Hand-over note, visit to a formulation and catalyst screening laboratory

They dose, weigh, stir and heat small samples by hand and want to run overnight. They need an enclosed two-arm liquid handling workstation: one arm doses while the other carries vials. Their sister laboratories want the same, so plan for 30 a year.

**Work**
- At least 12 plates to ANSI/SLAS (127.76 x 85.48 mm, 96 wells at 9 mm), loaded by hand, each within reach of a dosing tool. Vials are 8 mm across and 30 mm high.
- Each tool position lifts 1 kg and returns within 0.3 mm. Speeds: 500 mm/s along the machine, 400 front to back, 200 vertically.
- Six plates stirred at 750 rpm and heated to 200 °C; three of them also cooled from the laboratory's circulating bath.
- Samples up to 150 g, container included, weighed to 2 mg with the exhaust running.
- Projects change: their own staff must exchange a station within 15 minutes.

**Place**
- It rolls in through a doorway 1,200 mm wide and 2,100 high, by a lift with 550 kg to spare, and stands along 2,200 mm of wall.
- 230 V, 2,300 W at most; Ethernet; dry air in 6 mm tube; a 125 mm exhaust duct from above.
- Solvent gets spilt on it.

**Safety**
- Nobody may reach moving arms or hot stations. A stop or a mains failure must not drop a tool or a vial.

**Money**
- Works cost below €75,000 a machine, and no more than €50,000 for tooling.

**Who builds it**
- A mid-sized maker of laboratory machines, with its own machining, sheet metal, welding, printing, assembly and electronics, and regular suppliers of castings, mouldings, extrusions, forgings, gears, glass, coatings and bought drives.

The designer's answer:

**Three plates deep, behind a 1,200 mm door**

The doorway limits the depth, so I start with the plates. Two deep, twelve plates need six columns; three deep, they need four. I take three deep, at 144 mm pitch. From the first well to the last is 288 + 99 = 387 mm, and I give the arms 420 mm of front-to-back travel. Columns stand at 125 mm pitch. Five of them carry plates, which makes 15 places, and the rest of the deck takes a wash station, a balance and a rack.

A bridge on a front and a rear rail would be the stiffest way to carry the arms, but its front rail stands between the operator and the plates. I choose one raised beam at the rear and two cantilever arms on shared rails. The price is twist. An arm weighs about 12 kg with its carriage, and its head about 11 kg with two loaded tools. That is 12 kg at 0.27 m and 11 kg at 0.61 m from the beam's middle, about 100 N m. The beam is a closed box about 103 x 154 mm with 5 to 9 mm walls, J about 1.13 x 10⁷ mm⁴. With one arm at the middle of the 1,375 mm between the legs, it twists 100,000 x 1,375 / (4 x 26,000 x 1.13 x 10⁷) = 0.00012 rad, or 0.07 mm at the tool. The same walls as an open channel would be over a hundred times softer. The arm's spine is a box too: 108 N x 472³ / (3 x 69,000 x 2.5 x 10⁶) gives 0.02 mm for the plain section. The servo's window at its root adds a little to that.

**Driving two arms on one beam**

Each arm rides on four preloaded blocks on two 20 mm rails, 80 mm apart. A 16 mm ball screw of 10 mm lead would have to turn at 3,000 rpm for 500 mm/s, and at 1.4 m long it whirls near 1,000. So each arm has its own 5 mm pitch steel-cord belt on top of the beam, with its servo hanging inside the box. The motor gives 0.32 N m x 5 x 0.9 / 0.0159 m = 90 N, which accelerates 23 kg at about 4 m/s² before friction. The belt is set to 260 N a strand, above the 250 N peak. The gearbox shaft therefore sees 520 N, against the 750 N its bearings allow.

Front to back, a smaller belt drive gives 0.19 x 4 x 0.9 / 0.0095, about 70 N, for 11 kg. Its 390 N of belt pull stays under the shaft's 450 N, and each idler bearing takes 195 N against a static rating of 505 N.

Vertically, a fixed guide reaching down to the plates would sweep through the vials. The whole column rises instead: it carries a rail and a rack, and the servo stays on the carriage. 0.12 x 10 x 0.8 / 0.008 = 120 N lifts about 4 kg, or 39 N. These four drives have power-off brakes, because a column would otherwise fall at every stop.

Three columns carry dosing needles and one a bought electric gripper that holds without power. Its fingers end in 2.5 mm pins that go down between the vials. Opened about 1 mm a side from their grip, they pass each vial with about 0.8 mm, which is why the 0.3 mm matters.

**Stations that come out**

One machined deck plate would be stiff and simple, but each new project would need a new one. I build separate bays instead. Each drops over two 6 mm pins and is held by one screw at its front toe. All fronts are cut from one extruded section and all backs from another.

For stirring, a drive under every well would mean 576 of them. One long magnet rotor, poled across, lies under three plates and turns in two ball bearings. I estimate 0.4 N m of eddy drag at 750 rpm, and the geared motor gives 0.19 x 4 x 0.85 = 0.65 N m.

The block above has four 110 W cartridges. It holds 1.8 kg of aluminium, so 1.8 x 900 x 180 / 440 is about 11 minutes to 200 °C, before plates and losses. Between its end screws it grows 438 x 23.4 x 10⁻⁶ x 180 = 1.8 mm. I fix it at the front and let a fork slide on a shoulder screw at the rear, with 2.5 mm of room. PTFE strips carry it. A copper loop cools one of the two blocks. Its feed valve shuts during heating, but its return never does, so trapped coolant can expand.

**What 30 a year allows**

Moulded or cast covers would use up the tooling money on a few pieces. I spend it on about a dozen extrusion dies, since the beam, spines, columns, covers and bays are all long constant sections. Extrusions are not straight enough for preloaded guides, so the rail seats are milled, those of the beam in one set-up with the rail holes. The legs are milled from 50 mm 6061 plate: at 60 a year a casting would need a pattern and the same machining of its faces. Housings are cut and folded sheet, which asks only for straight bends and open corners. The enclosure is standard 45 mm slotted profile with 6 mm acrylic, less than half the weight of glass. The stand is welded from 70 x 70 x 3 steel tube. Pumps, valves, weigh cell, guides and drives are bought.

**Doors, wires and getting at it**

Hinged doors would swing into the aisle. Four sliding leaves on two tracks don't, but at most 890 mm of the front is open at a time. Two bolts hold them shut until the arms stand still and both blocks are below 50 °C. A stop cuts the supply of the axes, gripper, pumps, stirrers and heaters, while the controls stay live and keep their positions.

Most of the electrics sit in the base behind a bulkhead, under a gasketed lid. Cables climb into the beam and run through one chain to each arm, one inside it and, on the gripper's arm, one over each column. The other arm's two tubes rise to its columns in a sleeved loop. The base is serviced from the rear, so the machine is rolled away from its wall. Its castors carry 300 kg each, and four share the weight at about 125 kg. On an uneven floor two opposite ones can take up to 250 kg, which is too much for castors of 200 kg. Rolling it over a threshold is to be tested.

Assembly runs upward: stand, base, legs and deck, pumps, beam, arms, columns, bays. The enclosure comes last, so everything can be reached until then.

**Check against the note**

- Plates: met, 15 places, all reached by a needle. The needle on the gripper's arm can't reach the wash bay or the nearer of the two stirring bays, so it has a rinse cup of its own.
- 1 kg: missed by the gripper as drawn, to be tested on the other columns. The columns' drives lift it, but in the gripper 2 x 30 N at a friction of 0.2 holds only 12 N against 9.8 N, and a wet stem may halve that. So a load over 300 g needs a 10 mm collar on its stem, 30 mm above its top. The collar sits on the slopes of the closed fingers and needs no friction: it pushes each finger aside with 4.9 x 15 / 9 = 8 N, against 30 N of grip. Four such stems are to come with each machine.
- Speeds: met. At their rated 3,000 rpm, or 50 turns a second, the motors give 50 / 5 x 100 = 1,000 mm/s along the machine, 50 / 4 x 60 = 750 front to back and 50 / 10 x 50 = 250 vertically, against 500, 400 and 200. Return within 0.3 mm: to be tested.
- Stirring: missed in the last three rows of each rear plate, which lie up to 23.5 mm beyond the magnets. The magnets must run on under them; that moves the rear bearing back by 23.5 mm where only 19 mm are free behind the shaft. A shorter end for the rotor has to be worked out, and new ways for the leads that now pass behind it. The other rows are to be tested, since the drag is only an estimate.
- 200 °C: to be tested, above all the magnets, which are good for 180 °C and turn in a rotor 7.5 mm below the heater plate. Cooling: to be tested.
- Weighing: 150 g is met by a cell for 220 g; 2 mg is to be tested. The balance is open above a low ring, and I expect the moving air to limit it to about 1 mg.
- Exchange in 15 minutes: to be timed. After a hot run the doors stay locked until both blocks are below 50 °C; that wait has to be worked out, and the buyer asked whether it counts. Six places take any bay of the 125 mm pitch; the wash and balance bays have places of their own, and heated bays have plugs to part. The cooled bay's hoses end in self-closing couplings for 200 °C, since without them it may well miss the time. They close only the hoses: the loop's own return end stays open and may drip, but can't trap its coolant.
- Size: met, 1,906 long and 1,088 deep over the stop station, 1,900 high over the duct collar, without hoses, against 2,200 of wall and a doorway of 1,200 x 2,100.
- Mass: to be weighed. The pieces add up to about 500 kg, which leaves 50 of the lift's 550.
- Power: not shown. At 230 V with supplies of 90% efficiency, (960 + 240) / 0.9 + 880 = 2,213 W with everything at full load, but heaters 10% over their rating would add 88 W and pass 2,300. Their tolerance and the supplies' efficiency have to be settled with the makers, or the heaters' duty capped.
- Connections: met, with a 230 V inlet, an RJ45 socket, a 6 mm air fitting and a 124 mm collar for the 125 mm duct.
- Spills: to be tested. The beam's covers are labyrinths, not seals, and some solvents craze acrylic, so the panels have to be checked against the laboratory's list. Vapour can catch fire at a 200 °C block, which stays hot long after its heaters stop. A flow switch in the exhaust's mouth stops heating and dosing when the air fails; its threshold is set on the laboratory's own duct. The safe temperature for each solvent has to be worked out without the exhaust and set on the block's limiter.
- Safety: locks, brakes and gripper are laid out for it; to be tested.
- Overnight: to be tested; the longest run's liquid has to be worked out against the two 1 l bottles.
- Cost: not costed, neither the €75,000 a machine nor the €50,000 of tooling; both need quotes before release. Shared extrusions, folded sheet, bought units and the absence of moulds and castings serve it.

**Three rows without magnets**

The longer magnets and the collared stems are not in the model that follows. The magnets hold up only the release of the two stirring bays. Until the stems are drawn and made, the gripper may lift no more than 300 g.

design.py (build123d, millimetres) builds the pieces and their assembly, and ends with product, the parts list, where each made piece names the folder of its shop programs. Its other words: bodies: what moves as one, the first standing still; joins: how the copies of a body hold; joints: a tree, each at 0 in the pose drawn; stops: copies that meet at the end of a range; loops: pins that close a linkage; couples: gears, screws, belts and cables; cables: drawn only; order: each copy with the way it comes from, and how far; show: about six seconds of the product at work; yearly: how many are made in a year; spec: the ratings, loads, sizes and flows of such a product; drives: what moves each axis; tools: tool points with their payload; tolerances: datums, sizes and fits that matter, by piece. Part 1 of 7:

FILE: design.py
"""Enclosed two-arm liquid handling workstation: stand, enclosure, base, beam, two arms, four columns, pumps and deck bays.

x runs from the operator to the rear, y along the beam, z up. Each sub-assembly has a datum of its own (BASE, BEAM, ARMS, COLUMNS, bays).
"""

import math
from collections import defaultdict
from functools import cache
from typing import NamedTuple

from build123d import *


UP, DOWN, FRONT, REAR, NEAR, FAR = (0, 0, 1), (0, 0, -1), (-1, 0, 0), (1, 0, 0), (0, -1, 0), (0, 1, 0)
CUT = Mode.SUBTRACT
SIDES = (-1, 1)

# Metric screws: pitch, clearance hole, key, then head diameter and height of ISO 4762, ISO 7380 and ISO 10642
PITCH = {3: 0.5, 4: 0.7, 5: 0.8, 6: 1.0, 8: 1.25, 12: 1.75}
CLEAR = {3: 3.4, 4: 4.5, 5: 5.5, 6: 6.6, 8: 9}
KEY = {3: 2, 4: 2.5, 5: 3, 6: 4, 8: 5}
HEADS = {
    "Cap": {3: (5.5, 3), 4: (7, 4), 5: (8.5, 5), 6: (10, 6), 8: (13, 8)},
    "Button": {3: (5.7, 1.65), 4: (7.6, 2.2), 5: (9.5, 2.75), 6: (10.5, 3.3), 8: (14, 4.4)},
    "Flat": {3: (6.72, 1.86), 4: (8.96, 2.48), 5: (11.2, 3.1), 6: (13.44, 3.72)},
    "Low": {3: (6, 0.8)},
}
SHOULDERS = {3: (4, 7, 3), 5: (6, 10, 4.5)}  # ISO 7379, by thread: the shoulder's diameter, the head's diameter and height
SHOULDER_PLAY, SLIP, DOWEL, SMALL_DOWEL, FINE_DOWEL = 0.1, 0.02, (6, 16), (4, 12), (2.5, 16)  # a dowel is pressed into one piece and slips into the other
EDGE_BREAK = 0.3  # on the cut edges of the large sheets that a hand meets; it is in their programs
SEAT_STOCK = 1  # what the extrusions have on their rail seats and ledges, which are milled
RIVET_NUTS = {4: (6, 11), 5: (7, 12.5), 6: (9, 15)}  # body diameter and length; the thread begins one diameter in
# Set screws, buffers, idler axles and all screws on the arms, guides and stirrers go in with medium thread locker.
STANDARD = {"Cap": "ISO4762", "Button": "ISO7380", "Flat": "ISO10642", "Set": "ISO4026", "Low": "ultra-low head screw"}


class Screws(NamedTuple):
    """A pattern of like screws: where their heads bear, the way they point, and the thickness that they clamp."""

    kind: str
    d: int
    length: int
    grip: float
    way: tuple
    seats: list

    def mirrored(self, side=-1, about=0):
        if side > 0:
            return self
        return self._replace(way=(self.way[0], -self.way[1], self.way[2]), seats=[(x, 2 * about - y, z) for x, y, z in self.seats])

    def moved(self, dx=0, dy=0, dz=0):
        return self._replace(seats=[(x + dx, y + dy, z + dz) for x, y, z in self.seats])

    def planes(self):
        return [Plane(seat, z_dir=self.way) for seat in self.seats]


def pm(size, middle=0):
    return (middle - size, middle + size)


def row(count, pitch, middle=0):
    return [middle + pitch * (i - (count - 1) / 2) for i in range(count)]


def grid(xs, ys, zs):
    xs, ys, zs = (v if isinstance(v, (list, tuple)) else [v] for v in (xs, ys, zs))
    return [(x, y, z) for x in xs for y in ys for z in zs]


# Stand, about the floor
FRAME_X, FRAME_Y = (-500, 465), (-148, 1682)
MID_X, MID_Y = sum(FRAME_X) / 2, sum(FRAME_Y) / 2
TABLE, TABLE_T = 400, 1.5
TUBE, TUBE_WALL, TUBE_R = 70, 3, 6
CASTOR_H, CASTOR_PLATE_T, SHELF_T = 140, 12, 1.5
STAND_Z = (CASTOR_H + CASTOR_PLATE_T, TABLE - TABLE_T)
STAND_XS, STAND_YS = (FRAME_X[0] + TUBE / 2, FRAME_X[1] - TUBE / 2), (FRAME_Y[0] + TUBE / 2, FRAME_Y[1] - TUBE / 2)
LOW_RAIL_Z, TOP_RAIL_Z = STAND_Z[0] + TUBE / 2, STAND_Z[1] - TUBE / 2
LONG_RAIL, CROSS_RAIL = STAND_YS[1] - STAND_YS[0] - TUBE, STAND_XS[1] - STAND_XS[0] - TUBE
BEARER_YS = (100, 1375)
PLUG_WELD, PLUG_WELDS = 6.6, [(x - MID_X, y) for x in STAND_XS for y in row(3, 800)]  # the shelf's holes over the low rails, about its middle
LUG_T = 0.8  # a ring terminal, and the toothed washer under it
STAND_EARTH = Screws("Button", 4, 12, TABLE_T + 2 * LUG_T, DOWN, [(376, BEARER_YS[0], TABLE + 2 * LUG_T)])

# Enclosure: 45 x 45 slotted profile, slot 8
PROFILE, SLOT, SLOT_LIP, SLOT_DEPTH = 45, 8.2, 3, 13.5
ROOF, PANEL_T, PANEL_BITE, SILL_SINK = 1870, 6, 9, 3.5
POST_XS = (FRAME_X[0] + PROFILE / 2, FRAME_X[0] + 1.5 * PROFILE, FRAME_X[1] - PROFILE / 2)
POST_YS = (FRAME_Y[0] + PROFILE / 2, FRAME_Y[1] - PROFILE / 2)
SILL_Z, HEAD_Z, WALL_MID_Z = TABLE + PROFILE / 2, ROOF - PROFILE / 2, (TABLE + ROOF) / 2
END_SPAN, LONG_SPAN = POST_XS[2] - POST_XS[1] - PROFILE, POST_YS[1] - POST_YS[0] - PROFILE
WALL_SPAN, ROOF_SPAN = ROOF - TABLE - 2 * PROFILE, POST_XS[2] - POST_XS[0] - PROFILE
END_MID_X, ROOF_MID_X = (POST_XS[1] + POST_XS[2]) / 2, (POST_XS[0] + POST_XS[2]) / 2
PANEL_FACE, SILL_SEAT = PANEL_T / 2, PROFILE - SLOT_DEPTH - SILL_SINK
END_SILL_SCREWS = Screws("Button", 6, 45, SILL_SEAT + TABLE_T, DOWN, grid(pm(305, END_MID_X), POST_YS, TABLE + SILL_SEAT))
REAR_SILL_SCREWS = END_SILL_SCREWS._replace(seats=grid(POST_XS[2], row(3, 660, MID_Y), TABLE + SILL_SEAT))
POST_SEAT = PROFILE / 2 - SLOT_LIP
POST_CAP_T, POST_CAP_PEG = 3, (7.2, 10)  # it covers a post's sawn top, and its rubber peg is squeezed 0.4 in the core hole
END_RAIL_SCREWS = Screws("Button", 8, 20, SLOT_LIP, REAR, grid(POST_XS[1] + POST_SEAT, POST_YS, (SILL_Z, HEAD_Z)))
END_RAIL_REAR_SCREWS = END_RAIL_SCREWS._replace(way=FRONT, seats=grid(POST_XS[2] - POST_SEAT, POST_YS, (SILL_Z, HEAD_Z)))
LONG_RAIL_SCREWS = END_RAIL_SCREWS._replace(way=FAR, seats=grid(POST_XS[2], POST_YS[0] + POST_SEAT, (SILL_Z, HEAD_Z)) + grid(POST_XS[0], POST_YS[0] + POST_SEAT, HEAD_Z))
JAMB_X, JAMB_T = (-580, -420), 4
JAMB_SCREWS = Screws("Flat", 5, 12, JAMB_T + SLOT_LIP, FAR, grid(POST_XS[:2], FRAME_Y[0] - JAMB_T, (470, 1110, 1800)) + grid(POST_XS[1], FRAME_Y[0] - JAMB_T, 1460))
FEED_Y, FEED_T = POST_YS[0] - PANEL_FACE, 2
HOSE_PLATE, HOSE_HOLES, HOSE_D = ((-408, -353), (547, 711)), ((-385, 650), (-385, 606)), 36
CABLE_PLATE, CABLE_HOLES = ((371, 418), (532, 656)), ((403, 606), (403, 570))
HOSE_BUSH, CORD_BUSH, TUBE_BUSH, DRAIN_HOLE = 40, 22, 7, (-366, 570)
FEED_SCREWS = Screws("Button", 4, 12, FEED_T + PANEL_T, FAR, grid(-385, FEED_Y - FEED_T, (560, 696)) + grid(400, FEED_Y - FEED_T, (542, 643)))
GATE_AT, GATE_X, GATE_W, GATE_BORE, ROOF_PANEL_Z = (-10, 830), (-199, 72), 170, 120, HEAD_Z - SLOT / 2
GATE_SCREWS = Screws("Button", 5, 12, PANEL_T, UP, grid((-185, -65, 58), pm(GATE_W / 2 - 11), -PANEL_T))
# A strap under two of these screws holds the flow switch in the exhaust's mouth, below the gate's slide
FLOW_T, FLOW_Y, FLOW_L = 4, -42, 24
FLOW_SEAT = (GATE_AT[0], GATE_AT[1] + FLOW_Y, ROOF_PANEL_Z - FLOW_T)
FLOW_SCREWS = GATE_SCREWS._replace(length=16, grip=PANEL_T + FLOW_T, seats=GATE_SCREWS.moved(dz=-FLOW_T).seats[2::2])
STOP_X, STOP_Z, RESET_DROP = -540.5, 500, 48
STOP_SCREWS = Screws("Flat", 4, 10, JAMB_T, NEAR, grid(pm(22, STOP_X), FRAME_Y[0], STOP_Z))
# The rear panel's hatch, in (y, z), lies in line with the base's service windows; it stands on the gasket's lip, and the panel's edge runs on below it
REAR_OPENING, REAR_HATCH, REAR_X, NUT_INSERT = ((190, 1175), (447, 600)), ((165, 1200), (446.5, 625)), POST_XS[2] + PANEL_FACE, (5, PANEL_T)
REAR_HATCH_SCREWS = Screws("Button", 4, 12, PANEL_T, FRONT, grid(REAR_X + PANEL_T, row(4, 335, sum(REAR_HATCH[0]) / 2), 612) + grid(REAR_X + PANEL_T, pm(505, sum(REAR_HATCH[0]) / 2), 475))

# Doors: four leaves on two hanging tracks
DOOR_W, DOOR_Z, TRIM_T, DOOR_EDGE_H, DOOR_FOOT_H = 470, (367, 1750), 2, 14, 40
DOOR_XS = (-558, -523)
DOORS = [(DOOR_XS[0], FRAME_Y[0] + DOOR_W / 2), (DOOR_XS[1], MID_Y - DOOR_W / 2), (DOOR_XS[1], MID_Y + DOOR_W / 2), (DOOR_XS[0], FRAME_Y[1] - DOOR_W / 2)]
TRACK_Z, TRACK_FRONT, HANGER_Y = (1795, 1829.5), -577, DOOR_W / 2 - 50
TRACK_SCREWS = Screws("Button", 5, 12, 4 + SLOT_LIP, REAR, grid(FRAME_X[0] - 4, row(5, 400, MID_Y), HEAD_Z))
VALANCE_Z, VALANCE_SLOT = 1690, 5.5  # its middle screw has a round hole, the others slots under their heads
VALANCE_SCREWS = Screws("Button", 4, 8, 2, REAR, grid(TRACK_FRONT - 2, row(5, 420, MID_Y), 1815))
GUIDE_SCREWS = Screws("Button", 5, 16, 4, REAR, grid(FRAME_X[0] - 4, row(4, 520, MID_Y), 346))
HANGER_SCREWS = Screws("Button", 5, 20, 14, REAR, grid(-11, [y + dy for y in pm(HANGER_Y) for dy in pm(14)], DOOR_Z[1] - 25))
STRIKER_Y, CATCH = 32, (25.5, 18, 20)  # a hanger's striker, and the magnetic catch that is each door's shut stop
CATCHES = [(x, y + end * (HANGER_Y + STRIKER_Y + CATCH[1] / 2)) for (x, y), end in zip(DOORS, (-1, 1, -1, 1))]
CATCH_SCREWS = Screws("Button", 4, 12, 6, DOWN, [(x, y, TRACK_Z[1]) for x, y in CATCHES])
FIN, FIN_Z = (21, 1.5), (377, 1695)  # the clear fin that closes the slot between the tracks to 4 mm
# A lock hangs from the head rail where each pair of doors overlaps; its bolt stands between their hangers, with 1.5 mm to each
LOCK, LOCK_X, LOCK_Z, LOCK_YS, LOCK_T = (40, 32, 120), -482, 1690, [(a[1] + b[1]) / 2 for a, b in (DOORS[:2], DOORS[2:])], 4
BOLT, BOLT_Z, BOLT_STROKE = (96, 20, 10), DOOR_Z[1] + 11, 48
LOCK_SCREWS = Screws("Button", 4, 10, LOCK_T, FAR, grid(POST_XS[0], -LOCK[1] / 2 - LOCK_T, (1780, 1800)))
LOCK_BRACKET_SCREWS = Screws("Button", 5, 12, LOCK_T + SLOT_LIP, UP, grid(POST_XS[0], (-60, -38), ROOF - PROFILE - LOCK_T))
DRAIN_PORT = (-40, 1080)  # in the table top, under the rinse cup

# Base, about the right end of the deck's top
DECK = 600
BASE = Pos(0, 0, DECK)
BASE_L, BASE_H, BASE_X, END_T, DECK_T = 1475, 190, (-432, 358), 12, 12
BASE_Y, BASE_MID = (END_T, BASE_L - END_T), BASE_L / 2
DECK_FRONT, FLOOR_X, FLOOR_Z = -366, (-395, 344), (-170, -160)
BULKHEAD_X, BACK_X = (120, 132), (344, 354)
BASE_BOW = (60, 115)  # rise and radius of the ribbed front
FOOT_H = DECK + FLOOR_Z[0] - TABLE
BASE_BOLTS = Screws("Cap", 6, 55, 10 + FOOT_H + TABLE_T, DOWN, grid((-290, 300), BEARER_YS, FLOOR_Z[1]))
END_SCREWS = Screws("Flat", 5, 25, END_T, FAR, grid((-306, -248, -163, 126, 184), 0, -165) + grid(126, 0, (-103, -45)) + grid(349, 0, (-130, -50)))
FASCIA_PORTS = [(-385, -10), (-422, -178)]
FASCIA_SCREWS = END_SCREWS._replace(seats=[(x, 0, z) for x, z in FASCIA_PORTS])
BACK_SCREWS = Screws("Cap", 5, 20, 10, FRONT, grid(BACK_X[1], row(4, 420, BASE_MID), -165))
DECK_SCREWS = Screws("Flat", 5, 20, DECK_T, DOWN, grid((-351, 126, 349), row(4, 437.5, BASE_MID), 0))
DECK_WINDOWS = [((-300, 95), y) for y in ((225, 720), (760, 1245))]
# A sealed lid over the cables' way keeps spills off the rail units
HATCH, LID_RIM, GASKET_T, LID_Z = ((200, 304), (70, 1150)), 11, 3, 2.5
LID = tuple((low - LID_RIM, high + LID_RIM) for low, high in HATCH)
LID_SCREWS = Screws("Button", 4, 12, LID_Z + 2, DOWN, grid((HATCH[0][0] - LID_RIM / 2, HATCH[0][1] + LID_RIM / 2), row(6, 210, sum(HATCH[1]) / 2), LID_Z + 2))
ENTRIES, ENTRY_CUT, ENTRY_XS, ENTRY_YS = [(272, 108), (272, 640)], (50, 62), row(4, 12), row(5, 12)  # the lid's cable entry plates and their membranes
HEATER_PORTS, HEATER_BUSH = [(y, -130) for y in (1015, 1055)], 14  # the heaters' mains cables cross the bulkhead apart from all others
DECK_EARTH = Screws("Button", 4, 8, 2 * LUG_T, UP, [(171, 1125, -DECK_T - 2 * LUG_T)])  # under the pump housing's foot
RISER = (300, 640)  # cable way from the base up into the beam
AIR_PORT, STOP_GLAND = (318, -67), (58, -36)
FAN_YS, FAN_Z = (130, 1330), -90
FAN_SCREWS = Screws("Button", 4, 20, 10, FRONT, [(BACK_X[1], y + s * 35.75, FAN_Z + s * 35.75) for y in FAN_YS for s in SIDES])
# The rail stands off the bulkhead and faces the rear, with the cable duct behind it: every terminal is reached, and every unit comes out, through a service window
DIN_X, DIN_Y, DIN_Z, RAIL_SPACER = 172, (190, 1160), -90, 25
SERVICE_WINDOWS, SERVICE_Z, SERVICE_COVER, COVER_T = ((212, 636), (651, 1150)), (-156, -25), ((197, 1165), (-159.5, -14)), 2
SERVICE_SCREWS = Screws("Button", 4, 8, COVER_T, FRONT, grid(BACK_X[1] + COVER_T, (204.5, 643.5, 1157.5), (-148, -34)) + grid(BACK_X[1] + COVER_T, (424, 900), -19))
DIN_SCREWS = Screws("Button", 5, 50, DIN_X - BULKHEAD_X[1] + 1, FRONT, grid(DIN_X + 1, (235, 360, 490, 570, 740, 900, 1030, 1130), DIN_Z))
# Rail-mounted units: width along the rail, depth, height, place
DIN_UNITS = {"mains filter": (50, 100, 70, [250]), "mains terminal": (24, 60, 45, [290]), "contactor": (45, 80, 90, [328]), "drive contactor": (45, 80, 90, [375]), "safety relay": (22.5, 100, 115, [412]),
             "arm terminal": (18, 60, 45, [435]), "motor supply": (86, 125, 128, [490]), "logic supply": (40, 125, 113, [563]), "motor protector": (42, 90, 85, [609]), "logic protector": (42, 90, 85, [678]),
             "motion controller": (110, 110, 60, [757]), "serial server": (45, 100, 75, [840]), "x drive": (40, 110, 85, [895, 945]), "bay controller": (50, 95, 75, [1000, 1060]),
             "tool protector": (24, 90, 85, [1099]), "earth terminal": (24, 60, 45, [1125])}
BOARD_T, SPACER_H = 1.6, 8
INTERFACE, INTERFACE_HOLES, INTERFACE_YS, INTERFACE_Z = (130, 70), (120, 60), row(5, 200, BASE_MID), -70
INTERFACE_SCREWS = Screws("Cap", 3, 16, BOARD_T + SPACER_H, REAR, grid(BULKHEAD_X[0] - SPACER_H - BOARD_T, [y + dy for y in INTERFACE_YS for dy in pm(INTERFACE_HOLES[0] / 2)], pm(INTERFACE_HOLES[1] / 2, INTERFACE_Z)))

# Legs, about the base's datum
LEG_T, LEG_H, LEG_POCKET = 50, 280, 18
LEG_YS = (0, BASE_L - LEG_T)
LEG_OUTLINE = [(162, 0), (356, 0), (356, 264, 12), (344, LEG_H), (230, LEG_H, 26), (209, 293, 20), (205, 311), (197, 311, 6), (184, 256, 90)]
LEG_POCKETS = [(7, 60), (79, 131), (149, 201), (220, 270)]
LEG_WINDOW, LEG_RECESS = ((247, 330), (15, 148)), ((235, 341), (6, 158))
LEG_BOLTS = Screws("Cap", 8, 25, DECK_T, UP, grid((196, 235, 343), LEG_T / 2, -DECK_T))
LEG_PINS = [(x, y + LEG_T / 2) for y in LEG_YS for x in (216, 320)]  # a dowel at the front and a diamond pin at the rear
DIAMOND_SHANK, DIAMOND_TIGHT = 4, 0.02  # p6 in an H7 hole, with retaining compound
DIAMOND_HEAD, DIAMOND_LAND, DIAMOND_WAIST = 5.98, 1, 5  # the pin's two lands stand across the line to the dowel, so that the holes' distance may be 0.1 out
EARTH, EARTH_WALL = (273, 226), 14
EARTH_SCREW = Screws("Button", 4, 25, 0, FAR, [(EARTH[0], 0, EARTH[1])])
INLET_SCREWS = Screws("Button", 3, 8, 2, NEAR, grid((241, 336), LEG_T + 2, (40, 140)))
INLET, NETWORK, SERVICE = (284, 110), (308, 45), (268, 45)
SOCKET_SCREWS = Screws("Button", 3, 8, 2, NEAR, [(x + dx, LEG_T + 2, z) for (x, z), half in ((INLET, 26), (NETWORK, 13), (SERVICE, 13)) for dx in pm(half)])

# Pump and service housings, about the base's datum
HOUSING_X, HOUSING_H, HOUSING_T = (185, 340), 262, 2
SERVICE_Y, SWITCH_Y, PUMP_Y = (58, 659), (660, 745), (747, 1250)
PUMP_YS, VALVE_Z, STROKE = row(5, 66, 920), 222, 60
PUMP_SCREWS = Screws("Button", 3, 8, HOUSING_T, REAR, [(HOUSING_X[0], y + s * 25, 135 + s * 110) for y in PUMP_YS for s in SIDES])
SOLVENT_YS, SOLVENT_Z = row(6, 16, 1165), 235
GAUGE, KNOB, SWITCH = (470, 200), (110, 200), (702, 185)
PANEL_SCREWS = PUMP_SCREWS._replace(seats=[(HOUSING_X[0], y, z + dz) for y, z in (GAUGE, KNOB) for dz in pm(42)])
SWITCH_SCREWS = PUMP_SCREWS._replace(seats=grid(HOUSING_X[0], SWITCH[0], pm(42, SWITCH[1])))
TIE_SCREWS = PUMP_SCREWS._replace(length=6, seats=[(HOUSING_X[0], y, z) for y, z in ((635, 246), (648, 235), (648, 138))])  # cables are tied to them inside
HOUSING_SCREWS = Screws("Button", 4, 10, HOUSING_T, DOWN, grid(171, (200, 400, 620, 680, 725, 821, 1019, 1200), HOUSING_T))
HOUSING_BACK_SCREWS = HOUSING_SCREWS._replace(seats=grid(326, (100, 500, 720, 1200), HOUSING_T))
HOUSING_END_SCREWS = HOUSING_SCREWS._replace(seats=grid((215, 310), PUMP_Y[1] + 14, HOUSING_T))
IONISER_Y, DISPLAY_Y, SUPPLY_Y = 1005, 610, 703
IONISER_SCREWS = Screws("Button", 3, 8, HOUSING_T, UP, grid(197, pm(200, IONISER_Y), HOUSING_H - HOUSING_T))
DISPLAY_SCREWS = IONISER_SCREWS._replace(seats=grid(199, pm(40, DISPLAY_Y), HOUSING_H - HOUSING_T))
SUPPLY_SCREWS = IONISER_SCREWS._replace(seats=grid(197, pm(7, SUPPLY_Y), HOUSING_H - HOUSING_T))

# Beam, about the bottom of its rail face at the right end
BEAM_X = 258
BEAM = Pos(BEAM_X, 0, DECK + LEG_H)
BEAM_Y, BEAM_W, BEAM_H, BEAM_WALL = (15, BASE_L - 15), 103, 154, 8
CAP_X, CAP_H, CAP_T, BEAM_END_T = (-53, 105), 200, 17, 8
BEAM_BOLTS = Screws("Cap", 8, 20, BEAM_WALL, DOWN, grid((25, 80), (LEG_T / 2, BASE_L - LEG_T / 2), BEAM_WALL))
BEAM_PINS = [(52.5, y + LEG_T / 2) for y in LEG_YS]
FRONT_COVER_MID, JOINER_W = 109.5, 6  # both covers are in halves, which meet on a joiner
JOINER_SCREWS = Screws("Flat", 3, 6, 3, REAR, grid(-48, pm(9, BASE_MID), pm(25, FRONT_COVER_MID)))
# The top joiner stands on a leg inside the rear belt's loop, and holds the top cover's halves in the middle of their span
JOINER_LEG, JOINER_BLOCK = (70, 83), (33, 24)
JOINER_LEG_SCREWS = Screws("Cap", 4, 14, JOINER_W, FAR, grid(sum(JOINER_LEG) / 2, -JOINER_W / 2, pm(6, BEAM_H + JOINER_BLOCK[1] / 2)))
JOINER_BLOCK_SCREWS = Screws("Cap", 4, 30, JOINER_BLOCK[1], DOWN, grid(sum(JOINER_LEG) / 2, (20, 30), BEAM_H + JOINER_BLOCK[1]))
FRONT_COVER_PORTS, TOP_COVER_PORTS, BEAM_PORTS = [(-44.5, z) for z in pm(43.5, FRONT_COVER_MID)], [(-27.5, 187.5), (76, 190)], [(4.5, 20), (4.5, 108), (60, 150)]
BEAM_END_SCREWS = Screws("Button", 3, 16, BEAM_END_T, FAR, [(x, BEAM_Y[0] - BEAM_END_T, z) for x, z in FRONT_COVER_PORTS + TOP_COVER_PORTS + BEAM_PORTS])
CAP_SCREWS = Screws("Flat", 3, 10, 3.5, FRONT, grid(CAP_X[1], BEAM_Y[0] - BEAM_END_T / 2, pm(30, CAP_H / 2)))
# Profile rails and blocks: rail width, height, bore, its depth; block width, length, top, underside, hole pitch, screw
EG20, EG15, MGN12 = (20, 15.5, 9.5, 8.5, 42, 69, 28, 6, 32, 5), (15, 12.5, 7.5, 5.3, 34, 57, 24, 4.5, 26, 4), (12, 8, 6, 4.5, 27, 45.4, 13, 3, 20, 3)
X_RAIL_BORE = 6  # an EG20 rail's hole for its M5 screw
X_RAIL_L, X_RAIL_ZS, X_BLOCK_Y = 1440, (55, 135), 44
X_RAIL_HOLES = row(24, 60)
X_RAIL_SCREWS = Screws("Cap", 5, 16, 7, REAR, grid(-7, [BASE_MID + y for y in X_RAIL_HOLES], X_RAIL_ZS))
X_BELT_XS, X_WHEEL_YS, MOUNT_T = (31, 72), (85, BASE_L - 85), 6
X_MOTORS, X_IDLERS = list(zip(X_BELT_XS, X_WHEEL_YS)), list(zip(X_BELT_XS, X_WHEEL_YS[::-1]))
# Belt drives, 20 teeth: pitch, radius over the teeth, belt thickness, belt width, flange diameter
HTD5, HTD3 = (5, 15.35, 2, 15, 35), (3, 9.15, 1.45, 9, 23)
SEAT_TIGHT = 0.01  # bearing seats are M7 and journals k5; bearings, and m6 dowels in their H7 holes, go in with retaining compound
# Idlers: the bearings' bore, outside and width, the spacers' diameter, and their length below and above, which centres the bearings on the belt
X_IDLER, Y_IDLER, X_TENSIONER_T, BELT_SQUEEZE = (6, 19, 6, 9, 3.5, 3.5), (5, 14, 5, 6.8, 1, 3.5), 8, 0.2
# Buffers: diameter, height, stud, its length
X_BUFFER_SIZE, NOSE_BUFFER_SIZE, ROOT_BUFFER_SIZE, STOP_PIN_SIZE = (20, 8.5, 6, 8), (15, 20, 4, 7), (15, 8, 4, 7), (7, 7, 3, 5)
ARM_BUFFER_SIZE = (15, 15, 5, 8)  # between the arms: it takes a crash in 3 to 4 mm, and touches 7 mm before their columns
PULLEY_TEETH, X_BELT_Z, X_SHAFT, Y_SHAFT = 20, 164, 12, 8
GEARBOX_SCREWS = Screws("Flat", 4, 12, MOUNT_T, DOWN, grid(pm(14), pm(14), MOUNT_T))
X_MOUNT_SCREWS = Screws("Flat", 4, 12, MOUNT_T, DOWN, grid(pm(14), pm(29), MOUNT_T))
X_TENSION_SCREWS = Screws("Shoulder", 5, X_TENSIONER_T + SHOULDER_PLAY + 9.5, X_TENSIONER_T + SHOULDER_PLAY, DOWN, grid(0, pm(28), X_TENSIONER_T + SHOULDER_PLAY))
X_AXLE = Screws("Button", 6, 25, 19, DOWN, [(0, 0, X_TENSIONER_T + 19)])
X_JACK = Screws("Button", 4, 35, BEAM_END_T, NEAR, [(0, X_WHEEL_YS[0] - BEAM_Y[0] + BEAM_END_T, X_TENSIONER_T / 2)])  # under the cap; it draws and holds the belt at 260 N a strand
X_SENSOR_YS, X_BUFFER = (120, BASE_L - 120), (-34, 95)
TRAY_Z, TRAY_Y = 100, (70, BASE_L - 70)
TRAY_SCREWS = Screws("Button", 4, 6, 1.5, FRONT, grid(BEAM_W + 1.5, row(4, 380, BASE_MID), 140))
BEAM_RISERS, BEAM_EXITS = [(RISER[0] - BEAM_X, y) for y in pm(17, RISER[1])], [(y, TRAY_Z + 18) for y in pm(17, BASE_MID)]

# Arms, about the front of the saddle at the height of the Y rail's seat
ARM_X, ARM_Z, ARM_YS = 171, 1095, (155, 1370)
ARM_W, SKIN = 110, 1.5
X_RANGES, Y_TRAVEL, Z_RANGE, JAW_RANGE = ((-79, 1016), (-1066, 29)), 420, (-245, 5), (-8.5, 8.5)  # each arm runs up to the other one, parked at its end
TO_ARM = (BEAM_X - ARM_X, 0, DECK + LEG_H - ARM_Z)
X_PLATE_X, X_PLATE_W, X_PLATE_Z, X_PLATE_SHIFT = (47, 59), 158, (-183, -37), 27  # each plate is shifted toward the other arm
X_BLOCK_SCREWS = Screws("Cap", 5, 12, 6, REAR, grid(53, [y + dy for y in pm(X_BLOCK_Y) for dy in pm(16)], [z + TO_ARM[2] + dz for z in X_RAIL_ZS for dz in pm(16)]))
FINGER_Y, FINGER_W = 62, 40
FINGER_SCREWS = Screws("Flat", 4, 20, 12, REAR, grid(X_PLATE_X[0], pm(10, FINGER_Y), -45))
X_JAW_SCREWS = Screws("Cap", 3, 12, 7, FRONT, grid(7, pm(12), 187 + TO_ARM[2]))
UPRIGHT_T, UPRIGHT_Z, NECK_ZS = 35, (-177, -13), ((-177, -163), (-48, -37))
NECK_SCREWS = Screws("Cap", 6, 45, 35, REAR, grid(12, pm(44), -170) + grid(12, pm(36), -42.5))  # the far upper one is driven through the spine, with a 600 mm bit
NECK_PIN_ZS, SPINE_PINS = [sum(z) / 2 for z in NECK_ZS], [(-4, -83), (-16, -45)]
SADDLE_L, SADDLE_TOP, SADDLE_R = 164, 48, 35
SADDLE_SCREWS = Screws("Cap", 6, 25, 12, DOWN, grid(22, pm(33), -1))
SADDLE_COVER_SCREWS = Screws("Button", 3, 6, SKIN, NEAR, grid((25, 83), ARM_W / 2 + SKIN, 3) + grid(19, ARM_W / 2 + SKIN, (-90, -160)))
SPINE_L, SPINE_Y, SPINE_H = 556, (-22, ARM_W / 2 - SKIN), 90
SPINE_PORT_YS, SPINE_PORT_ZS = (-16, 47.5), (-83, -22)
SPINE_SCREWS = Screws("Cap", 5, 25, 12, FRONT, grid(12, SPINE_PORT_YS, SPINE_PORT_ZS))
NOSE_T, NOSE_CAP_T, NOSE_Z = 8, 11, (-100, SADDLE_TOP)
NOSE_X = -SPINE_L - NOSE_T
NOSE_SCREWS = Screws("Flat", 5, 20, NOSE_T, REAR, grid(NOSE_X, SPINE_PORT_YS, SPINE_PORT_ZS))
NOSE_CAP_SCREWS = Screws("Cap", 3, 14, NOSE_T, FRONT, [(-SPINE_L, -36, -55), (-SPINE_L, -30, 30), (-SPINE_L, 30, 30)])
COVER_TOP, ROOT_Z, ROOT_X = 35, -172, (-203, -150)
ROOT_TIE = (-158, -146)  # a spacer ties the two covers together at the root's lower corner
COVER_SCREWS = Screws("Low", 3, 6, SKIN, NEAR, grid((-163, -23), ARM_W / 2, -83) + grid(NOSE_X + NOSE_T / 2, ARM_W / 2, (13, -55)) + grid(ROOT_TIE[0], ARM_W / 2, ROOT_TIE[1]))  # the Z rails pass 1.2 mm over their heads
PAN_SCREWS = Screws("Button", 3, 6, SKIN, UP, grid(-215, (12, 30), -SPINE_H - SKIN))
STRIP_W, STRIP_T = 80, 3
STRIP_SCREWS = Screws("Flat", 3, 10, STRIP_T, DOWN, grid((NOSE_X + 4.5, 150), pm(35), SADDLE_TOP + STRIP_T))
Y_RAIL_L, Y_RAIL_X, Y_RAIL_Y, Y_BLOCK_XS = 545, -275.5, -8, (-95, -35)
Y_RAIL_HOLES = row(9, 60)
Y_RAIL_SCREWS = Screws("Cap", 4, 14, 7.2, DOWN, grid([Y_RAIL_X + x for x in Y_RAIL_HOLES], Y_RAIL_Y, 7.2))
Y_BELT_Y, Y_WHEEL_XS, Y_BELT_Z = 30, (-531, -48), 7.5
Y_MOUNT_SCREWS = Screws("Flat", 3, 12, MOUNT_T, DOWN, [(s * 25.5, s * 12, MOUNT_T) for s in SIDES])
Y_TENSION_SCREWS = Screws("Button", 3, 12, MOUNT_T, DOWN, grid((20, 32), 3, MOUNT_T))
Y_AXLE = Screws("Button", 5, 20, 14.5, DOWN, [(0, 0, MOUNT_T + 14.5)])
Y_JACK_SINK = 3.5
Y_JACK = Screws("Cap", 3, 16, NOSE_T - Y_JACK_SINK, REAR, [(NOSE_X + Y_JACK_SINK, Y_BELT_Y, MOUNT_T / 2)])  # under the nose cap; it draws the belt to 195 N a strand
Y_SENSOR, Y_EXIT_X = (-110, 46), -335
Y_DRIVE_SCREWS = Screws("Cap", 3, 8, 3, DOWN, grid((72, 138), 10, -4))
X_CHAIN_X, X_CHAIN_SIZE, X_CHAIN_ZS, X_CHAIN_LINK = 207.5, (26, 25), (TRAY_Z + SKIN + TO_ARM[2], 34), 30
X_BRACKET_SCREWS = Screws("Button", 4, 8, 2, FRONT, grid(SADDLE_L + 2, pm(14), -6))
X_CHAIN_SCREWS = Screws("Button", 3, 6, 2, UP, grid(pm(6, X_CHAIN_X), -10, X_CHAIN_ZS[1] - X_CHAIN_SIZE[1] - 2))
X_RUN_Y = (80, 690)
X_RUN_SCREWS = Screws("Button", 3, 6, SKIN, UP, grid(pm(6, X_CHAIN_X - TO_ARM[0]), X_RUN_Y[1] - 12, TRAY_Z))
Y_CHAIN_Y, Y_CHAIN_SIZE, Y_CHAIN_ZS, Y_CHAIN_LINK = -36.5, (22, 15), (-86, 24), 20
Y_RUN_X = (-295, -60)
Y_RUN_SCREWS = Screws("Flat", 3, 8, 4, UP, grid(Y_RUN_X[0] + 10, pm(5, Y_CHAIN_Y), -SPINE_H))

# Y carriage, about the arm's datum
Y_PLATE_X, Y_PLATE_Z, CHEEK_Y = (-115, -8), (24, 32), (43, 52)
Y_BLOCK_SCREWS = Screws("Cap", 4, 12, 8, DOWN, grid([x + dx for x in Y_BLOCK_XS for dx in pm(13)], pm(13, Y_RAIL_Y), Y_PLATE_Z[1]))
Y_LUG_X = -80
Y_LUG_SCREWS = Screws("Cap", 3, 14, 8, DOWN, grid(pm(11, Y_LUG_X), 15, Y_PLATE_Z[1]))
Y_JAW_SCREWS = Screws("Cap", 3, 12, 6.6, NEAR, grid(pm(5, Y_LUG_X), 26, 20.5))
Y_BUFFER = (18, sum(Y_PLATE_Z) / 2)
Y_CHAIN_SCREWS = Screws("Cap", 3, 12, 8, DOWN, grid(pm(5, -95), Y_CHAIN_Y, Y_PLATE_Z[1]))
CHEEK_SCREWS = Screws("Flat", 3, 16, 9, NEAR, grid((-104, -60, -15), CHEEK_Y[1], 28))
HOOD_X, HOOD_Z, HOOD_R = (-115, 16), (53, 150), 45
HOOD_PORTS = [(-109, 62), (8, 144)]
HOOD_SCREWS = Screws("Flat", 3, 16, 9, NEAR, [(x, CHEEK_Y[1], z) for x, z in HOOD_PORTS])
HOOD_FRONT_SCREWS = Screws("Button", 3, 6, 0, REAR, grid(HOOD_X[0], pm(26), 62))
BOX_X, BOX_W, BOX_FLOOR = (16, 170), 200, 63
BOX_FLOOR_SCREWS = Screws("Button", 3, 8, SKIN, DOWN, grid((30, 110), pm(47.5), BOX_FLOOR + SKIN))
BOX_SCREWS = Screws("Button", 3, 6, 2 * SKIN, NEAR, grid((26, 40, 135, 158), BOX_W / 2, 77))
CARRIAGE_BOARD, CARRIAGE_HOLES, BOARD_AT = (120, 46), (110, 36), (93, 69)
BOARD_SCREWS = Screws("Cap", 3, 8, BOARD_T, DOWN, grid(pm(CARRIAGE_HOLES[0] / 2, BOARD_AT[0]), pm(CARRIAGE_HOLES[1] / 2, BOARD_AT[1]), BOX_FLOOR + SPACER_H + BOARD_T))
Z_DRIVE_SCREWS = BOARD_SCREWS._replace(seats=[(x, -BOARD_AT[1], BOX_FLOOR + SPACER_H + BOARD_T) for x in pm(45, BOARD_AT[0])])
COLUMN_X, COLUMN_Y, Z_BLOCK_ZS = -52, 65, (77, 127)
Z_BLOCK_SCREWS = Screws("Cap", 3, 12, 9, FAR, [(COLUMN_X + s * 10, CHEEK_Y[0], z + dz) for z in Z_BLOCK_ZS for s in SIDES for dz in pm(10)])
MODULE, PINION_TEETH, PINION_AT, BACKLASH = 0.5, 32, (-9, 100), 0.06
Z_MOTOR_SCREWS = Screws("Flat", 3, 16, 9, NEAR, grid(pm(12, PINION_AT[0]), CHEEK_Y[1], pm(12, PINION_AT[1])))
Z_SENSOR, Z_SENSOR_GAP = (-78, 110), 0.5

# Columns, about the middle of the spine's inner face
COLUMN_W, COLUMN_D, COLUMN_Z, COLUMN_WALL = 78, 45, (39, 535), 2
COLUMN_MID, COLUMN_CAP_H, HEAD_Z_SPAN, TOOL_Y = sum(COLUMN_Z) / 2, 28, (-40, 15), 23
Z_RAIL_L, Z_RAIL_HOLES = 490, row(19, 25)
Z_RAIL_SCREWS = Screws("Cap", 3, 8, 3.5, FAR, grid(0, -3.5, [COLUMN_MID + z for z in Z_RAIL_HOLES[::3]]))
RACK_L, RACK_SIZE, RACK_PITCH_X = 300, (10, 7), PINION_AT[0] - MODULE * PINION_TEETH / 2 - COLUMN_X
RACK_HOLES = row(6, 77, COLUMN_MID)  # the play round its screws sets the mesh
RACK_MID, RACK_SINK = sum(RACK_HOLES[:4]) / 4, 3
RACK_SCREWS = Screws("Cap", 3, 10, RACK_SIZE[1] - RACK_SINK, FAR, grid(RACK_PITCH_X - 5.5, RACK_SINK - RACK_SIZE[1], RACK_HOLES[:4]))
Z_STOP_X, Z_STOP_ZS = -10, (112, -242)  # about the spine's middle: the pins that end the stroke down and up
SENSOR_BRACKET_SCREWS = Screws("Button", 3, 6, SKIN, FAR, grid(RACK_PITCH_X - 5.5, -SKIN, RACK_HOLES[4:]))
SENSOR_AT = (35.5, -34, 480)
SENSOR_SCREWS = Screws("Button", 3, 6, SKIN, FRONT, grid(SENSOR_AT[0] + SKIN, SENSOR_AT[1], pm(15, SENSOR_AT[2])))
Z_FLAG_SCREW = Screws("Cap", 3, 5, 0, FAR, [(Z_SENSOR[0] - COLUMN_X, 0, Z_SENSOR[1] - Z_RANGE[1])])
COLUMN_SCREW_Y, COLUMN_SCREW_ZS = 17, (160, 145)
COLUMN_SCREWS = Screws("Button", 3, 6, COLUMN_WALL, FRONT, grid(COLUMN_W / 2, COLUMN_SCREW_Y, pm(COLUMN_SCREW_ZS[0], COLUMN_MID)))
COLUMN_FRONT_SCREWS = COLUMN_SCREWS._replace(way=REAR, seats=[(-COLUMN_W / 2, COLUMN_SCREW_Y, COLUMN_MID - COLUMN_SCREW_ZS[0])])
Z_BRACKET_SCREWS = Screws("Button", 3, 8, COLUMN_WALL + SKIN, REAR, grid(-COLUMN_W / 2 - SKIN, COLUMN_SCREW_Y, [COLUMN_MID + z for z in COLUMN_SCREW_ZS]))
COLUMN_CAP_SCREWS = Screws("Flat", 3, 8, COLUMN_WALL, NEAR, grid(pm(18), COLUMN_D, COLUMN_Z[1] - 8))
TOOL_HEAD_SCREWS = Screws("Cap", 3, 16, 10, UP, grid(pm(20), 3, COLUMN_Z[0] - 10))
GRIPPER_SCREWS = Screws("Cap", 3, 10, 4, UP, grid(pm(28.5), TOOL_Y, HEAD_Z_SPAN[0] - 4))
NEEDLE_D, NEEDLE_WALL, NEEDLE_Z = 3, 0.5, (-168, -20)
NOZZLE, NOZZLE_BORE, NOZZLE_FACE, NOZZLE_CONE, NOZZLE_L, NOZZLE_SHANK = 0.5, 1.2, 1, 4, 8, 2  # the needle's tip: at 25 mm/s a 1 ml syringe drives a jet of 2.1 m/s from it
GRIPPER_H, JAW_X = 50, 12
# Two pins on each finger go down into the gaps between 8 mm vials at 9 mm pitch; the faces above them close on a 4 mm stem, and the pins open round a 34 mm cup
FINGER_TIP, FINGER_END, PIN_TIP = (JAW_X - 3, JAW_X + 1.5), -50, -60
FINGER_PINS = [(sum(FINGER_TIP) / 2, y) for y in pm(4)]
FINGER_TIP_SCREWS = Screws("Cap", 3, 8, 4, FRONT, grid(JAW_X + 10, pm(4, TOOL_Y), HEAD_Z_SPAN[0] - GRIPPER_H - 6))
# Z cable chain: it stands on the carriage, leans back, arches over the column and ends on the column's front
LINK, LINK_W, LINK_H, Z_CHAIN_FOOT = 27, 32, 18, (7, 122)
LINK_HEADINGS = [90] * 4 + [85] * 11 + [90 + 22.5 * (i + 0.5) for i in range(8)]
STANDING_LINKS = 9
LINK_PINS = [Z_CHAIN_FOOT]
for heading in LINK_HEADINGS:
    LINK_PINS.append((LINK_PINS[-1][0] + LINK * math.cos(math.radians(heading)), LINK_PINS[-1][1] + LINK * math.sin(math.radians(heading))))
Z_CHAIN_Y = COLUMN_Y + COLUMN_SCREW_Y
CHAIN_END_X, CHAIN_END_Z = LINK_PINS[-1][0] - COLUMN_X, LINK_PINS[-1][1]
Z_CHAIN_SCREWS = Screws("Button", 3, 5, SKIN, REAR, grid(CHAIN_END_X - LINK_H / 2 - SKIN, pm(6, COLUMN_SCREW_Y), CHAIN_END_Z - 22))
Z_CABLE_IN, Z_CABLE_OUT = 104, (29, CHAIN_END_Z - 52)  # the cable's holes in the box and in the column's cover
Z_FOOT_SCREWS = Screws("Button", 3, 5, SKIN, FRONT, grid(BOX_X[0] + SKIN, pm(6, Z_CHAIN_Y), 85))

# Deck bays, about the middle of their footprint
BAY_X, BAY_L, BAY_H, SLOT_PITCH, BAY_START, SIDE_T = -105, 494, 140, 62.5, 205, 3
BAY_SLOTS = {"wash": 1, "stir": 2, "cooled": 2, "teach": 2, "plates": 2, "balance": 4, "rack": 2, "empty": 2}
BAY_YS = {name: BAY_START + SLOT_PITCH * (sum(list(BAY_SLOTS.values())[:i]) + slots / 2) for i, (name, slots) in enumerate(BAY_SLOTS.items())}
BAY_BOW, BAY_TOP_X, BAY_TOP_T, BAY_WALL = (55, 130), (-222, BAY_L / 2), 10, 4
BAY_PINS, BAY_PIN_Y, BAY_TOE = (-233, 239), 10, -259
BAY_FRONT_PORTS, BAY_BACK_PORTS = [(-240, 7), (-229, 133)], [(240, 7)]
BAY_SCREWS = Screws("Flat", 3, 8, SIDE_T, FAR, [(x, 0, z) for x, z in BAY_FRONT_PORTS + BAY_BACK_PORTS] + grid((-91, 107, 226), 0, BAY_H - BAY_TOP_T / 2))
INNER_SCREWS = BAY_SCREWS._replace(seats=grid(pm(205), 0, (20, 100)))
TOE_SCREWS = Screws("Button", 4, 12, 4, DOWN, [(BAY_TOE + 5, -20, 4)])
INSERT_X, INSERT_W, INSERT_Z, BAY_WINDOW = (-214, 236), 100, 134, ((-202, 224), pm(45))
INSERT_SCREWS = Screws("Flat", 3, 12, 8, DOWN, grid((-208, 230), 0, INSERT_Z + 8))
PLATE, NEST, NEST_XS, WELL_PITCH, WELL_D = (127.76, 85.48), (128.4, 86), row(3, 144, 11), 9, 8.2  # ANSI/SLAS 1-2004 and 4-2004
NEST_Z, NEST_R, NEST_LEAD, THERMAL_Z = INSERT_Z + 5, 1.6, 1.5, (120, INSERT_Z + 8)  # the corners take the standard's sharpest plate
# A heated block is screwed down at its front only; at its rear it slides on a shoulder screw as it grows, by 1.8 mm at 200 C
FLANGE, INSULATOR, FORK = ((INSERT_X[0] + 1.5, INSERT_X[1] - 2.5), pm(INSERT_W / 2 - 1.5)), (11.6, 88, 2), SHOULDERS[3][0] + 0.2
BLOCK_SCREW = INSERT_SCREWS._replace(seats=INSERT_SCREWS.seats[:1])
BLOCK_GUIDE = Screws("Shoulder", 3, INSERT_SCREWS.grip + SHOULDER_PLAY + 7, INSERT_SCREWS.grip + SHOULDER_PLAY, DOWN, INSERT_SCREWS.moved(dz=SHOULDER_PLAY).seats[1:])
# A sponge seal under its flange, squeezed by a third, runs all round the window and inside both screws, which go in with thread sealant
HEATED_WINDOW, SEAL = ((-194, 217), BAY_WINDOW[1]), (4, 3)
# The rotor is slim, so that the eddy currents in the block take only 0.4 N m at 750 rpm; it gives 15 to 25 mT at the wells
ROTOR_Z, ROTOR_D, ROTOR_L, STIR_MOTOR_Z, WALL_XS = 102, 18, 388, 42, pm(205)
STIR_MOTOR_SCREWS = Screws("Cap", 4, 16, 10, FRONT, [(WALL_XS[1] + 5, s * 23.5, STIR_MOTOR_Z + s * 23.5) for s in SIDES])
ROTOR_BEARING, WAVE_GAP = (22, 7), 1  # both outer rings slide in their seats; a wave washer at the front presses the rotor against the rear wall's shoulder
HEATER_YS, HEATER_Z, COOLING_Y = pm(33), THERMAL_Z[0] + 3.2, 24
PROBE, PROBES = (4, 15), [(NEST_XS[1], y) for y in pm(14)]  # thermometer and cut-out stand under the middle nest
SHIELD_X, SHIELD_Z = (-192, 196), THERMAL_Z[0] - SKIN  # the heater plate
SHIELD_SCREWS = Screws("Button", 3, 8, SKIN, UP, grid(row(4, 110, NEST_XS[1]), pm(40), SHIELD_Z))
SOCKET_FLANGE, DRIP_HOOD, DRIP_T = 40, (80, 76), 1  # the heaters' socket, and the length and width of the hood over it

HEATER_SOCKET_SCREWS = Screws("Cap", 4, 16, 10 + DRIP_T, REAR, [(WALL_XS[0] - 5, -s * 14, STIR_MOTOR_Z + s * 14) for s in SIDES])
LEAD_HOLES, THERMOCOUPLES = [(y, 78) for y in pm(44)], [(240.5, y) for y in (-3, -32)]
BLOCK_EARTH = Screws("Button", 4, 10, SKIN + 2 * LUG_T, UP, [(-120, 12, SHIELD_Z - 2 * LUG_T)])
WALL_EARTH = Screws("Button", 4, 10, 2 * LUG_T, REAR, [(WALL_XS[0] - 5 - 2 * LUG_T, -40, 30)])  # it earths the bay's shell
WASH_SEATS = {"station": ((-117, 17), 56), "strip": ((24, 226), 12), "pad": ((-172, -136), 10)}
WASH_X, WASH_SEAT_Z, WASH_FLOOR, WASH_PITCH = sum(WASH_SEATS["station"][0]) / 2, BAY_H - 3, 14, 22
WASH_WELLS = row(6, WASH_PITCH, WASH_X)
WASH_PORTS = [WASH_WELLS[k] for k in (0, 5, 2)]  # two fountains and the drain
WASH_SCREWS = Screws("Cap", 4, 16, BAY_TOP_T - 3, UP, grid(pm(2 * WASH_PITCH, WASH_X), 0, BAY_H - BAY_TOP_T))
WASH_INLETS, WASH_OUTLET = [(y, 30) for y in pm(8)], (0, 60)
WASH_SIDE_SCREWS = Screws("Button", 3, 5, 0, FAR, grid((-112, -100), -17, BAY_H + WASH_SEATS["station"][1] - 12))
FEED_TUBE, DRAIN_TUBE = 3, 4
HOSE_PORTS = [(y, 78) for y in pm(COOLING_Y)]
ELBOW_REACHES, ELBOW_TILTS, ELBOW_THREAD, ELBOW_DEPTH = (23, 63), (30, 10), 10, 15  # the far hose passes in front of the near one
ELBOW_PLATE = (96, 28)
COUPLING = (26, 46, 10)  # a hose coupling's diameter and length, and how far out on an elbow's tail it begins
TAIL_GROOVE = (16, 18)  # how far out on the tail the coupling's bead catches
ELBOW_PLATE_SCREWS = Screws("Button", 3, 6, SKIN, REAR, grid(-BAY_L / 2 - SKIN, pm(41), HOSE_PORTS[0][1]))
VALVE_PORTS, VALVE_SEAT, LAGGING_D = (14, 20), 8, 16  # the coolant valve's reach to its inlet and outlet, and the depth of their sockets
PAN_X, PLATFORM_Z, BALANCE_DECK_Z = 130, (15, 25), (97, 103)
# The weigh cell stands on three screws in dampers. With the draft ring lifted off, the two rear ones are turned through the balance deck, and the level is seen through it
CELL_FEET, CELL_Z, CELL_LEVEL = [(PAN_X + 20, y) for y in pm(66)] + [(PAN_X - 90, 0)], (35, 87), (PAN_X - 52, 0)
DAMPER_SIZE, DAMPER_SEAT, LEVEL_SCREW, CELL_CABLES = (24, 7, 4, 8), 3, (6, 60), (-25, 0)
TERMINAL_SCREWS = Screws("Cap", 3, 10, 6, UP, grid(-135, pm(60), BALANCE_DECK_Z[0]))

# Loose things on the deck
BOTTLES, BOTTLE_H, CAP_PORTS = [(30, 1555), (150, 1555)], 225, [(-8, -5), (8, -5), (0, 9)]  # on the table: system liquid and wash solvent
BIN, BIN_AT, RIM_T = (455, 144, 195), (-88, 1374), 10  # the parked gripper passes between the bin and the last bay
TOOL_TRAY, TOOL_TRAY_AT, TOOL_XS, TOOL_TRAY_Y = (460, 152, 12), (-82, 104), (-239, -90, 63), 92
PIN_HEAD, PIN_D, PIN_SEAT, PIN_LS, TOOL_FLOOR = (114, 78, 14), 3, 8, (40, 70), 10
HANDLE_SCREW = Screws("Cap", 5, 25, PIN_HEAD[2], UP, [(0, 0, 0)])
MAGNET_BLOCK, TOOL_BASE = (118, 76, 52), (134, 92, 20)
GRIP_SCREW = Screws("Cap", 5, 25, 12, UP, [(0, 0, MAGNET_BLOCK[2] - 12)])

# The first arm's two tubes rise from the box in a sleeved loop: its corners in (x, z) with their radii; a tie sits at its foot and where each bend ends
TUBE_LOOP = [(157, 176, 15), (145.5, 181, 15), (88, 206, 120), (22, 272, 80), (56, 352, 120), (140, 412, 200), (228, 508, 90), (184, 606, 100), (112, 646, 100)]
SLEEVE_D = 9


# ---------------------------------------------------------------- features that many pieces share
def outline(points):
    """A face through corners (u, v) or (u, v, radius)."""
    if sum(a[0] * b[1] - b[0] * a[1] for a, b in zip(points, points[1:] + points[:1])) < 0:
        points = points[::-1]
    spots, ends, edges = [Vector(p[0], p[1]) for p in points], [], []
    for i, (corner, spot) in enumerate(zip(points, spots)):
        radius = corner[2] if len(corner) > 2 else 0
        back, on = (spots[i - 1] - spot).normalized(), (spots[(i + 1) % len(spots)] - spot).normalized()
        half = math.radians(back.get_angle(on)) / 2
        reach = radius / math.tan(half)
        ends.append((spot + back * reach, spot + on * reach))
        if radius:
            edges.append(Edge.make_three_point_arc(ends[-1][0], spot + (back + on).normalized() * (radius / math.sin(half) - radius), ends[-1][1]))
    edges += [Edge.make_line(a[1], b[0]) for a, b in zip(ends, ends[1:] + ends[:1]) if (a[1] - b[0]).length > 1e-6]
    face = Face(Wire(edges))
    return face if face.normal_at().Z > 0 else -face


def oblong(u, v, radius=0):
    return outline([(u[0], v[0], radius), (u[1], v[0], radius), (u[1], v[1], radius), (u[0], v[1], radius)])


def folded(points, t):
    """The section of a sheet of thickness t along its middle line, bent at an inner radius of t."""
    spots, left, right = [Vector(*p) for p in points], [], []
    ways = [(b - a).normalized() for a, b in zip(spots, spots[1:])]
    for spot, before, after in zip(spots, ways[:1] + ways, ways + ways[-1:]):
        turn, middle = before.cross(after).Z, (before + after).normalized()
        out = Vector(-middle.Y, middle.X) * (t / 2 / middle.dot(after))
        radii = (0, 0) if abs(turn) < 1e-9 else (t, 2 * t) if turn > 0 else (2 * t, t)
        left.append(((spot + out).X, (spot + out).Y, radii[0]))
        right.append(((spot - out).X, (spot - out).Y, radii[1]))
    return outline(left + right[::-1])


def bowed(x, z, bow, inset=0):
    """Corners of a front that stands upright at x and curves back to its top at z, and the centre of that curve."""
    rise, radius = bow
    angle, r = math.asin((rise - inset) / (radius - inset)), radius - inset
    return [(x + inset, z - rise + r * math.tan(angle / 2), r), (x + radius - r * math.cos(angle), z - inset)], (x + radius, z - rise)


def ribs(centre, radius, count, step):
    """The flutes of a curved front."""
    with Locations([(centre[0] - (radius + 0.5) * math.cos(math.radians(step * i)), centre[1] + (radius + 0.5) * math.sin(math.radians(step * i))) for i in range(count)]):
        Circle(1.3, mode=CUT)


def across(y):
    """The sketch plane (x, z) at y; extrude by a negative amount toward +y."""
    return Plane.XZ.offset(-y)


def prism(face, axis, span, mode=Mode.ADD):
    """A face in (y, z), (x, z) or (x, y), extruded over a span of the remaining axis."""
    plane = {"X": Plane.YZ.offset(min(span)), "Y": across(max(span)), "Z": Plane.XY.offset(min(span))}[axis]
    extrude(plane * face, abs(span[1] - span[0]), dir=plane.z_dir, mode=mode)


def block(x, y, z, mode=Mode.ADD):
    prism(oblong(x, y), "Z", z, mode)


def rods(axis, places, d, span, mode=Mode.ADD):
    extrusions = [Pos(*place) * Face(Wire.make_circle(d / 2)) for place in places]
    prism(Compound(extrusions), axis, span, mode)


def holes(axis, places, d, span):
    rods(axis, places, d, span, CUT)


def spun(points):
    """A solid of revolution about z through (radius, z)."""
    return Solid.revolve(Plane.XZ * outline(points), 360, Axis.Z)


def bore(planes, points):
    tool = spun(points)
    add([plane.location * tool for plane in planes], mode=CUT)


def lead_ins(places, way, d, size=0.5):
    """Chamfers at the mouths of bores that run that way."""
    bore([Plane(place, z_dir=way) for place in places], [(0, 0), (d / 2 + size, 0), (d / 2, size), (0, size)])


def clearance(*patterns, sink=0):
    """Clearance holes, countersunk for flat heads; sink: the depth of a counterbore above the head's seat."""
    for s in patterns:
        r, head = CLEAR[s.d] / 2, HEADS[s.kind][s.d][0] / 2
        mouth = [(0, 0), (head, 0), (r, head - r)] if s.kind == "Flat" else [(0, -sink), (head + 0.5, -sink), (head + 0.5, 0), (r, 0)] if sink else [(0, 0), (r, 0)]
        bore(s.planes(), mouth + [(r, s.grip), (0, s.grip)])


def threaded(planes, d, depth, start=0, through=False):
    """Tapped holes, drawn at the major diameter; a blind one is drilled three pitches deeper."""
    r, core, drilled = d / 2, (d - PITCH[d]) / 2, depth + 3 * PITCH[d]
    floor = [(0, depth)] if through else [(core, depth), (core, drilled), (0, drilled + 0.6 * core)]
    bore(planes, [(0, start), (r, start), (r, depth)] + floor)


def tapped(*patterns, through=0):
    """The tapped holes of a pattern; through: the wall that they pass right through."""
    for s in patterns:
        threaded(s.planes(), s.d, s.grip + through if through else s.length + 2 * PITCH[s.d], s.grip, bool(through))


def dowel_holes(places, way, d, depth):
    """Blind reamed holes for dowels that go so deep."""
    bore([Plane(place, z_dir=way) for place in places], [(0, 0), (d / 2 + 0.3, 0), (d / 2, 0.3), (d / 2, depth + 1), (0, depth + 1 + 0.3 * d)])


def nut_seats(*patterns):
    """Countersunk holes for rivet nuts in the stand's tubes."""
    for s in patterns:
        r = RIVET_NUTS[s.d][0] / 2
        bore(s.planes(), [(0, s.grip), (r + 0.5, s.grip), (r, s.grip + 0.5), (r, s.grip + TUBE_WALL), (0, s.grip + TUBE_WALL)])


def sockets(*patterns):
    """The threads of a bought unit."""
    for s in patterns:
        threaded(s.planes(), s.d, s.length + 1.5, s.grip, True)


def threads_of(*patterns):
    return [{"male": False, "d": s.d, "pitch": PITCH[s.d], "from": list(Vector(seat) + Vector(s.way) * s.grip), "to": list(Vector(seat) + Vector(s.way) * (s.length + 1.5))} for s in patterns for seat in s.seats]


def stud_thread(d, start, end, pitch=None):
    return [{"male": True, "d": d, "pitch": pitch or PITCH[d], "from": list(start), "to": list(end)}]


def on_axis(s, at=(0, 0, 0)):
    """A pattern as seen from the origin of a piece that stands at a place."""
    return s.moved(-at[0], -at[1], -at[2])


# ---------------------------------------------------------------- standard parts
@cache
def make_screw(kind, d, length):
    with BuildPart() as screw:
        r, tip = d / 2, 0.12 * d
        head, high = HEADS.get(kind, HEADS["Cap"])[d]
        top = {"Cap": [(r, 0), (head / 2, 0), (head / 2, 0.9 * high), (0.45 * head, high), (0, high)],
               "Button": [(r, 0), (head / 2, 0), (head / 2, 0.4 * high, 0.2 * high), (0.22 * head, high), (0, high)],
               "Low": [(r, 0), (head / 2, 0), (head / 2, 0.6 * high), (0.44 * head, high), (0, high)],
               "Flat": [(r, -high), (head / 2, 0), (0, 0)], "Set": [(r, 0), (0, 0)]}[kind]
        with BuildSketch(Plane.XZ):
            add(outline([(0, -length), (r - tip, -length), (r, tip - length)] + top))
        revolve(axis=Axis.Z)
        with BuildSketch(Plane.XY.offset(top[-1][1])):
            RegularPolygon(KEY[d] / (2.6 if kind == "Set" else 2), 6, major_radius=False)
        extrude(amount=-0.38 * d, mode=CUT)
    return screw.part


def shoulder_screw(s):
    d, head, high = SHOULDERS[s.d]
    with BuildPart() as screw:
        add(spun([(0, -s.length), (s.d / 2, -s.length), (s.d / 2, -s.grip), (d / 2, -s.grip), (d / 2, 0), (head / 2, 0), (head / 2, high), (0, high)]))
        with BuildSketch(Plane.XY.offset(high)):
            RegularPolygon(KEY[s.d] / 2, 6, major_radius=False)
        extrude(amount=-high / 2, mode=CUT)
    return screw.part


def make_tensioner_screw():
    return shoulder_screw(X_TENSION_SCREWS)


def make_guide_screw():
    return shoulder_screw(BLOCK_GUIDE)


def ring(outer, inner, span):
    with BuildPart() as part:
        rods("Z", [(0, 0)], outer, span)
        holes("Z", [(0, 0)], inner, span)
    return part.part


def hexagon_nut(d, flats, high):
    with BuildPart() as nut:
        with BuildSketch():
            RegularPolygon(flats / 2, 6, major_radius=False)
            Circle(d / 2, mode=CUT)
        extrude(amount=high)
    return nut.part
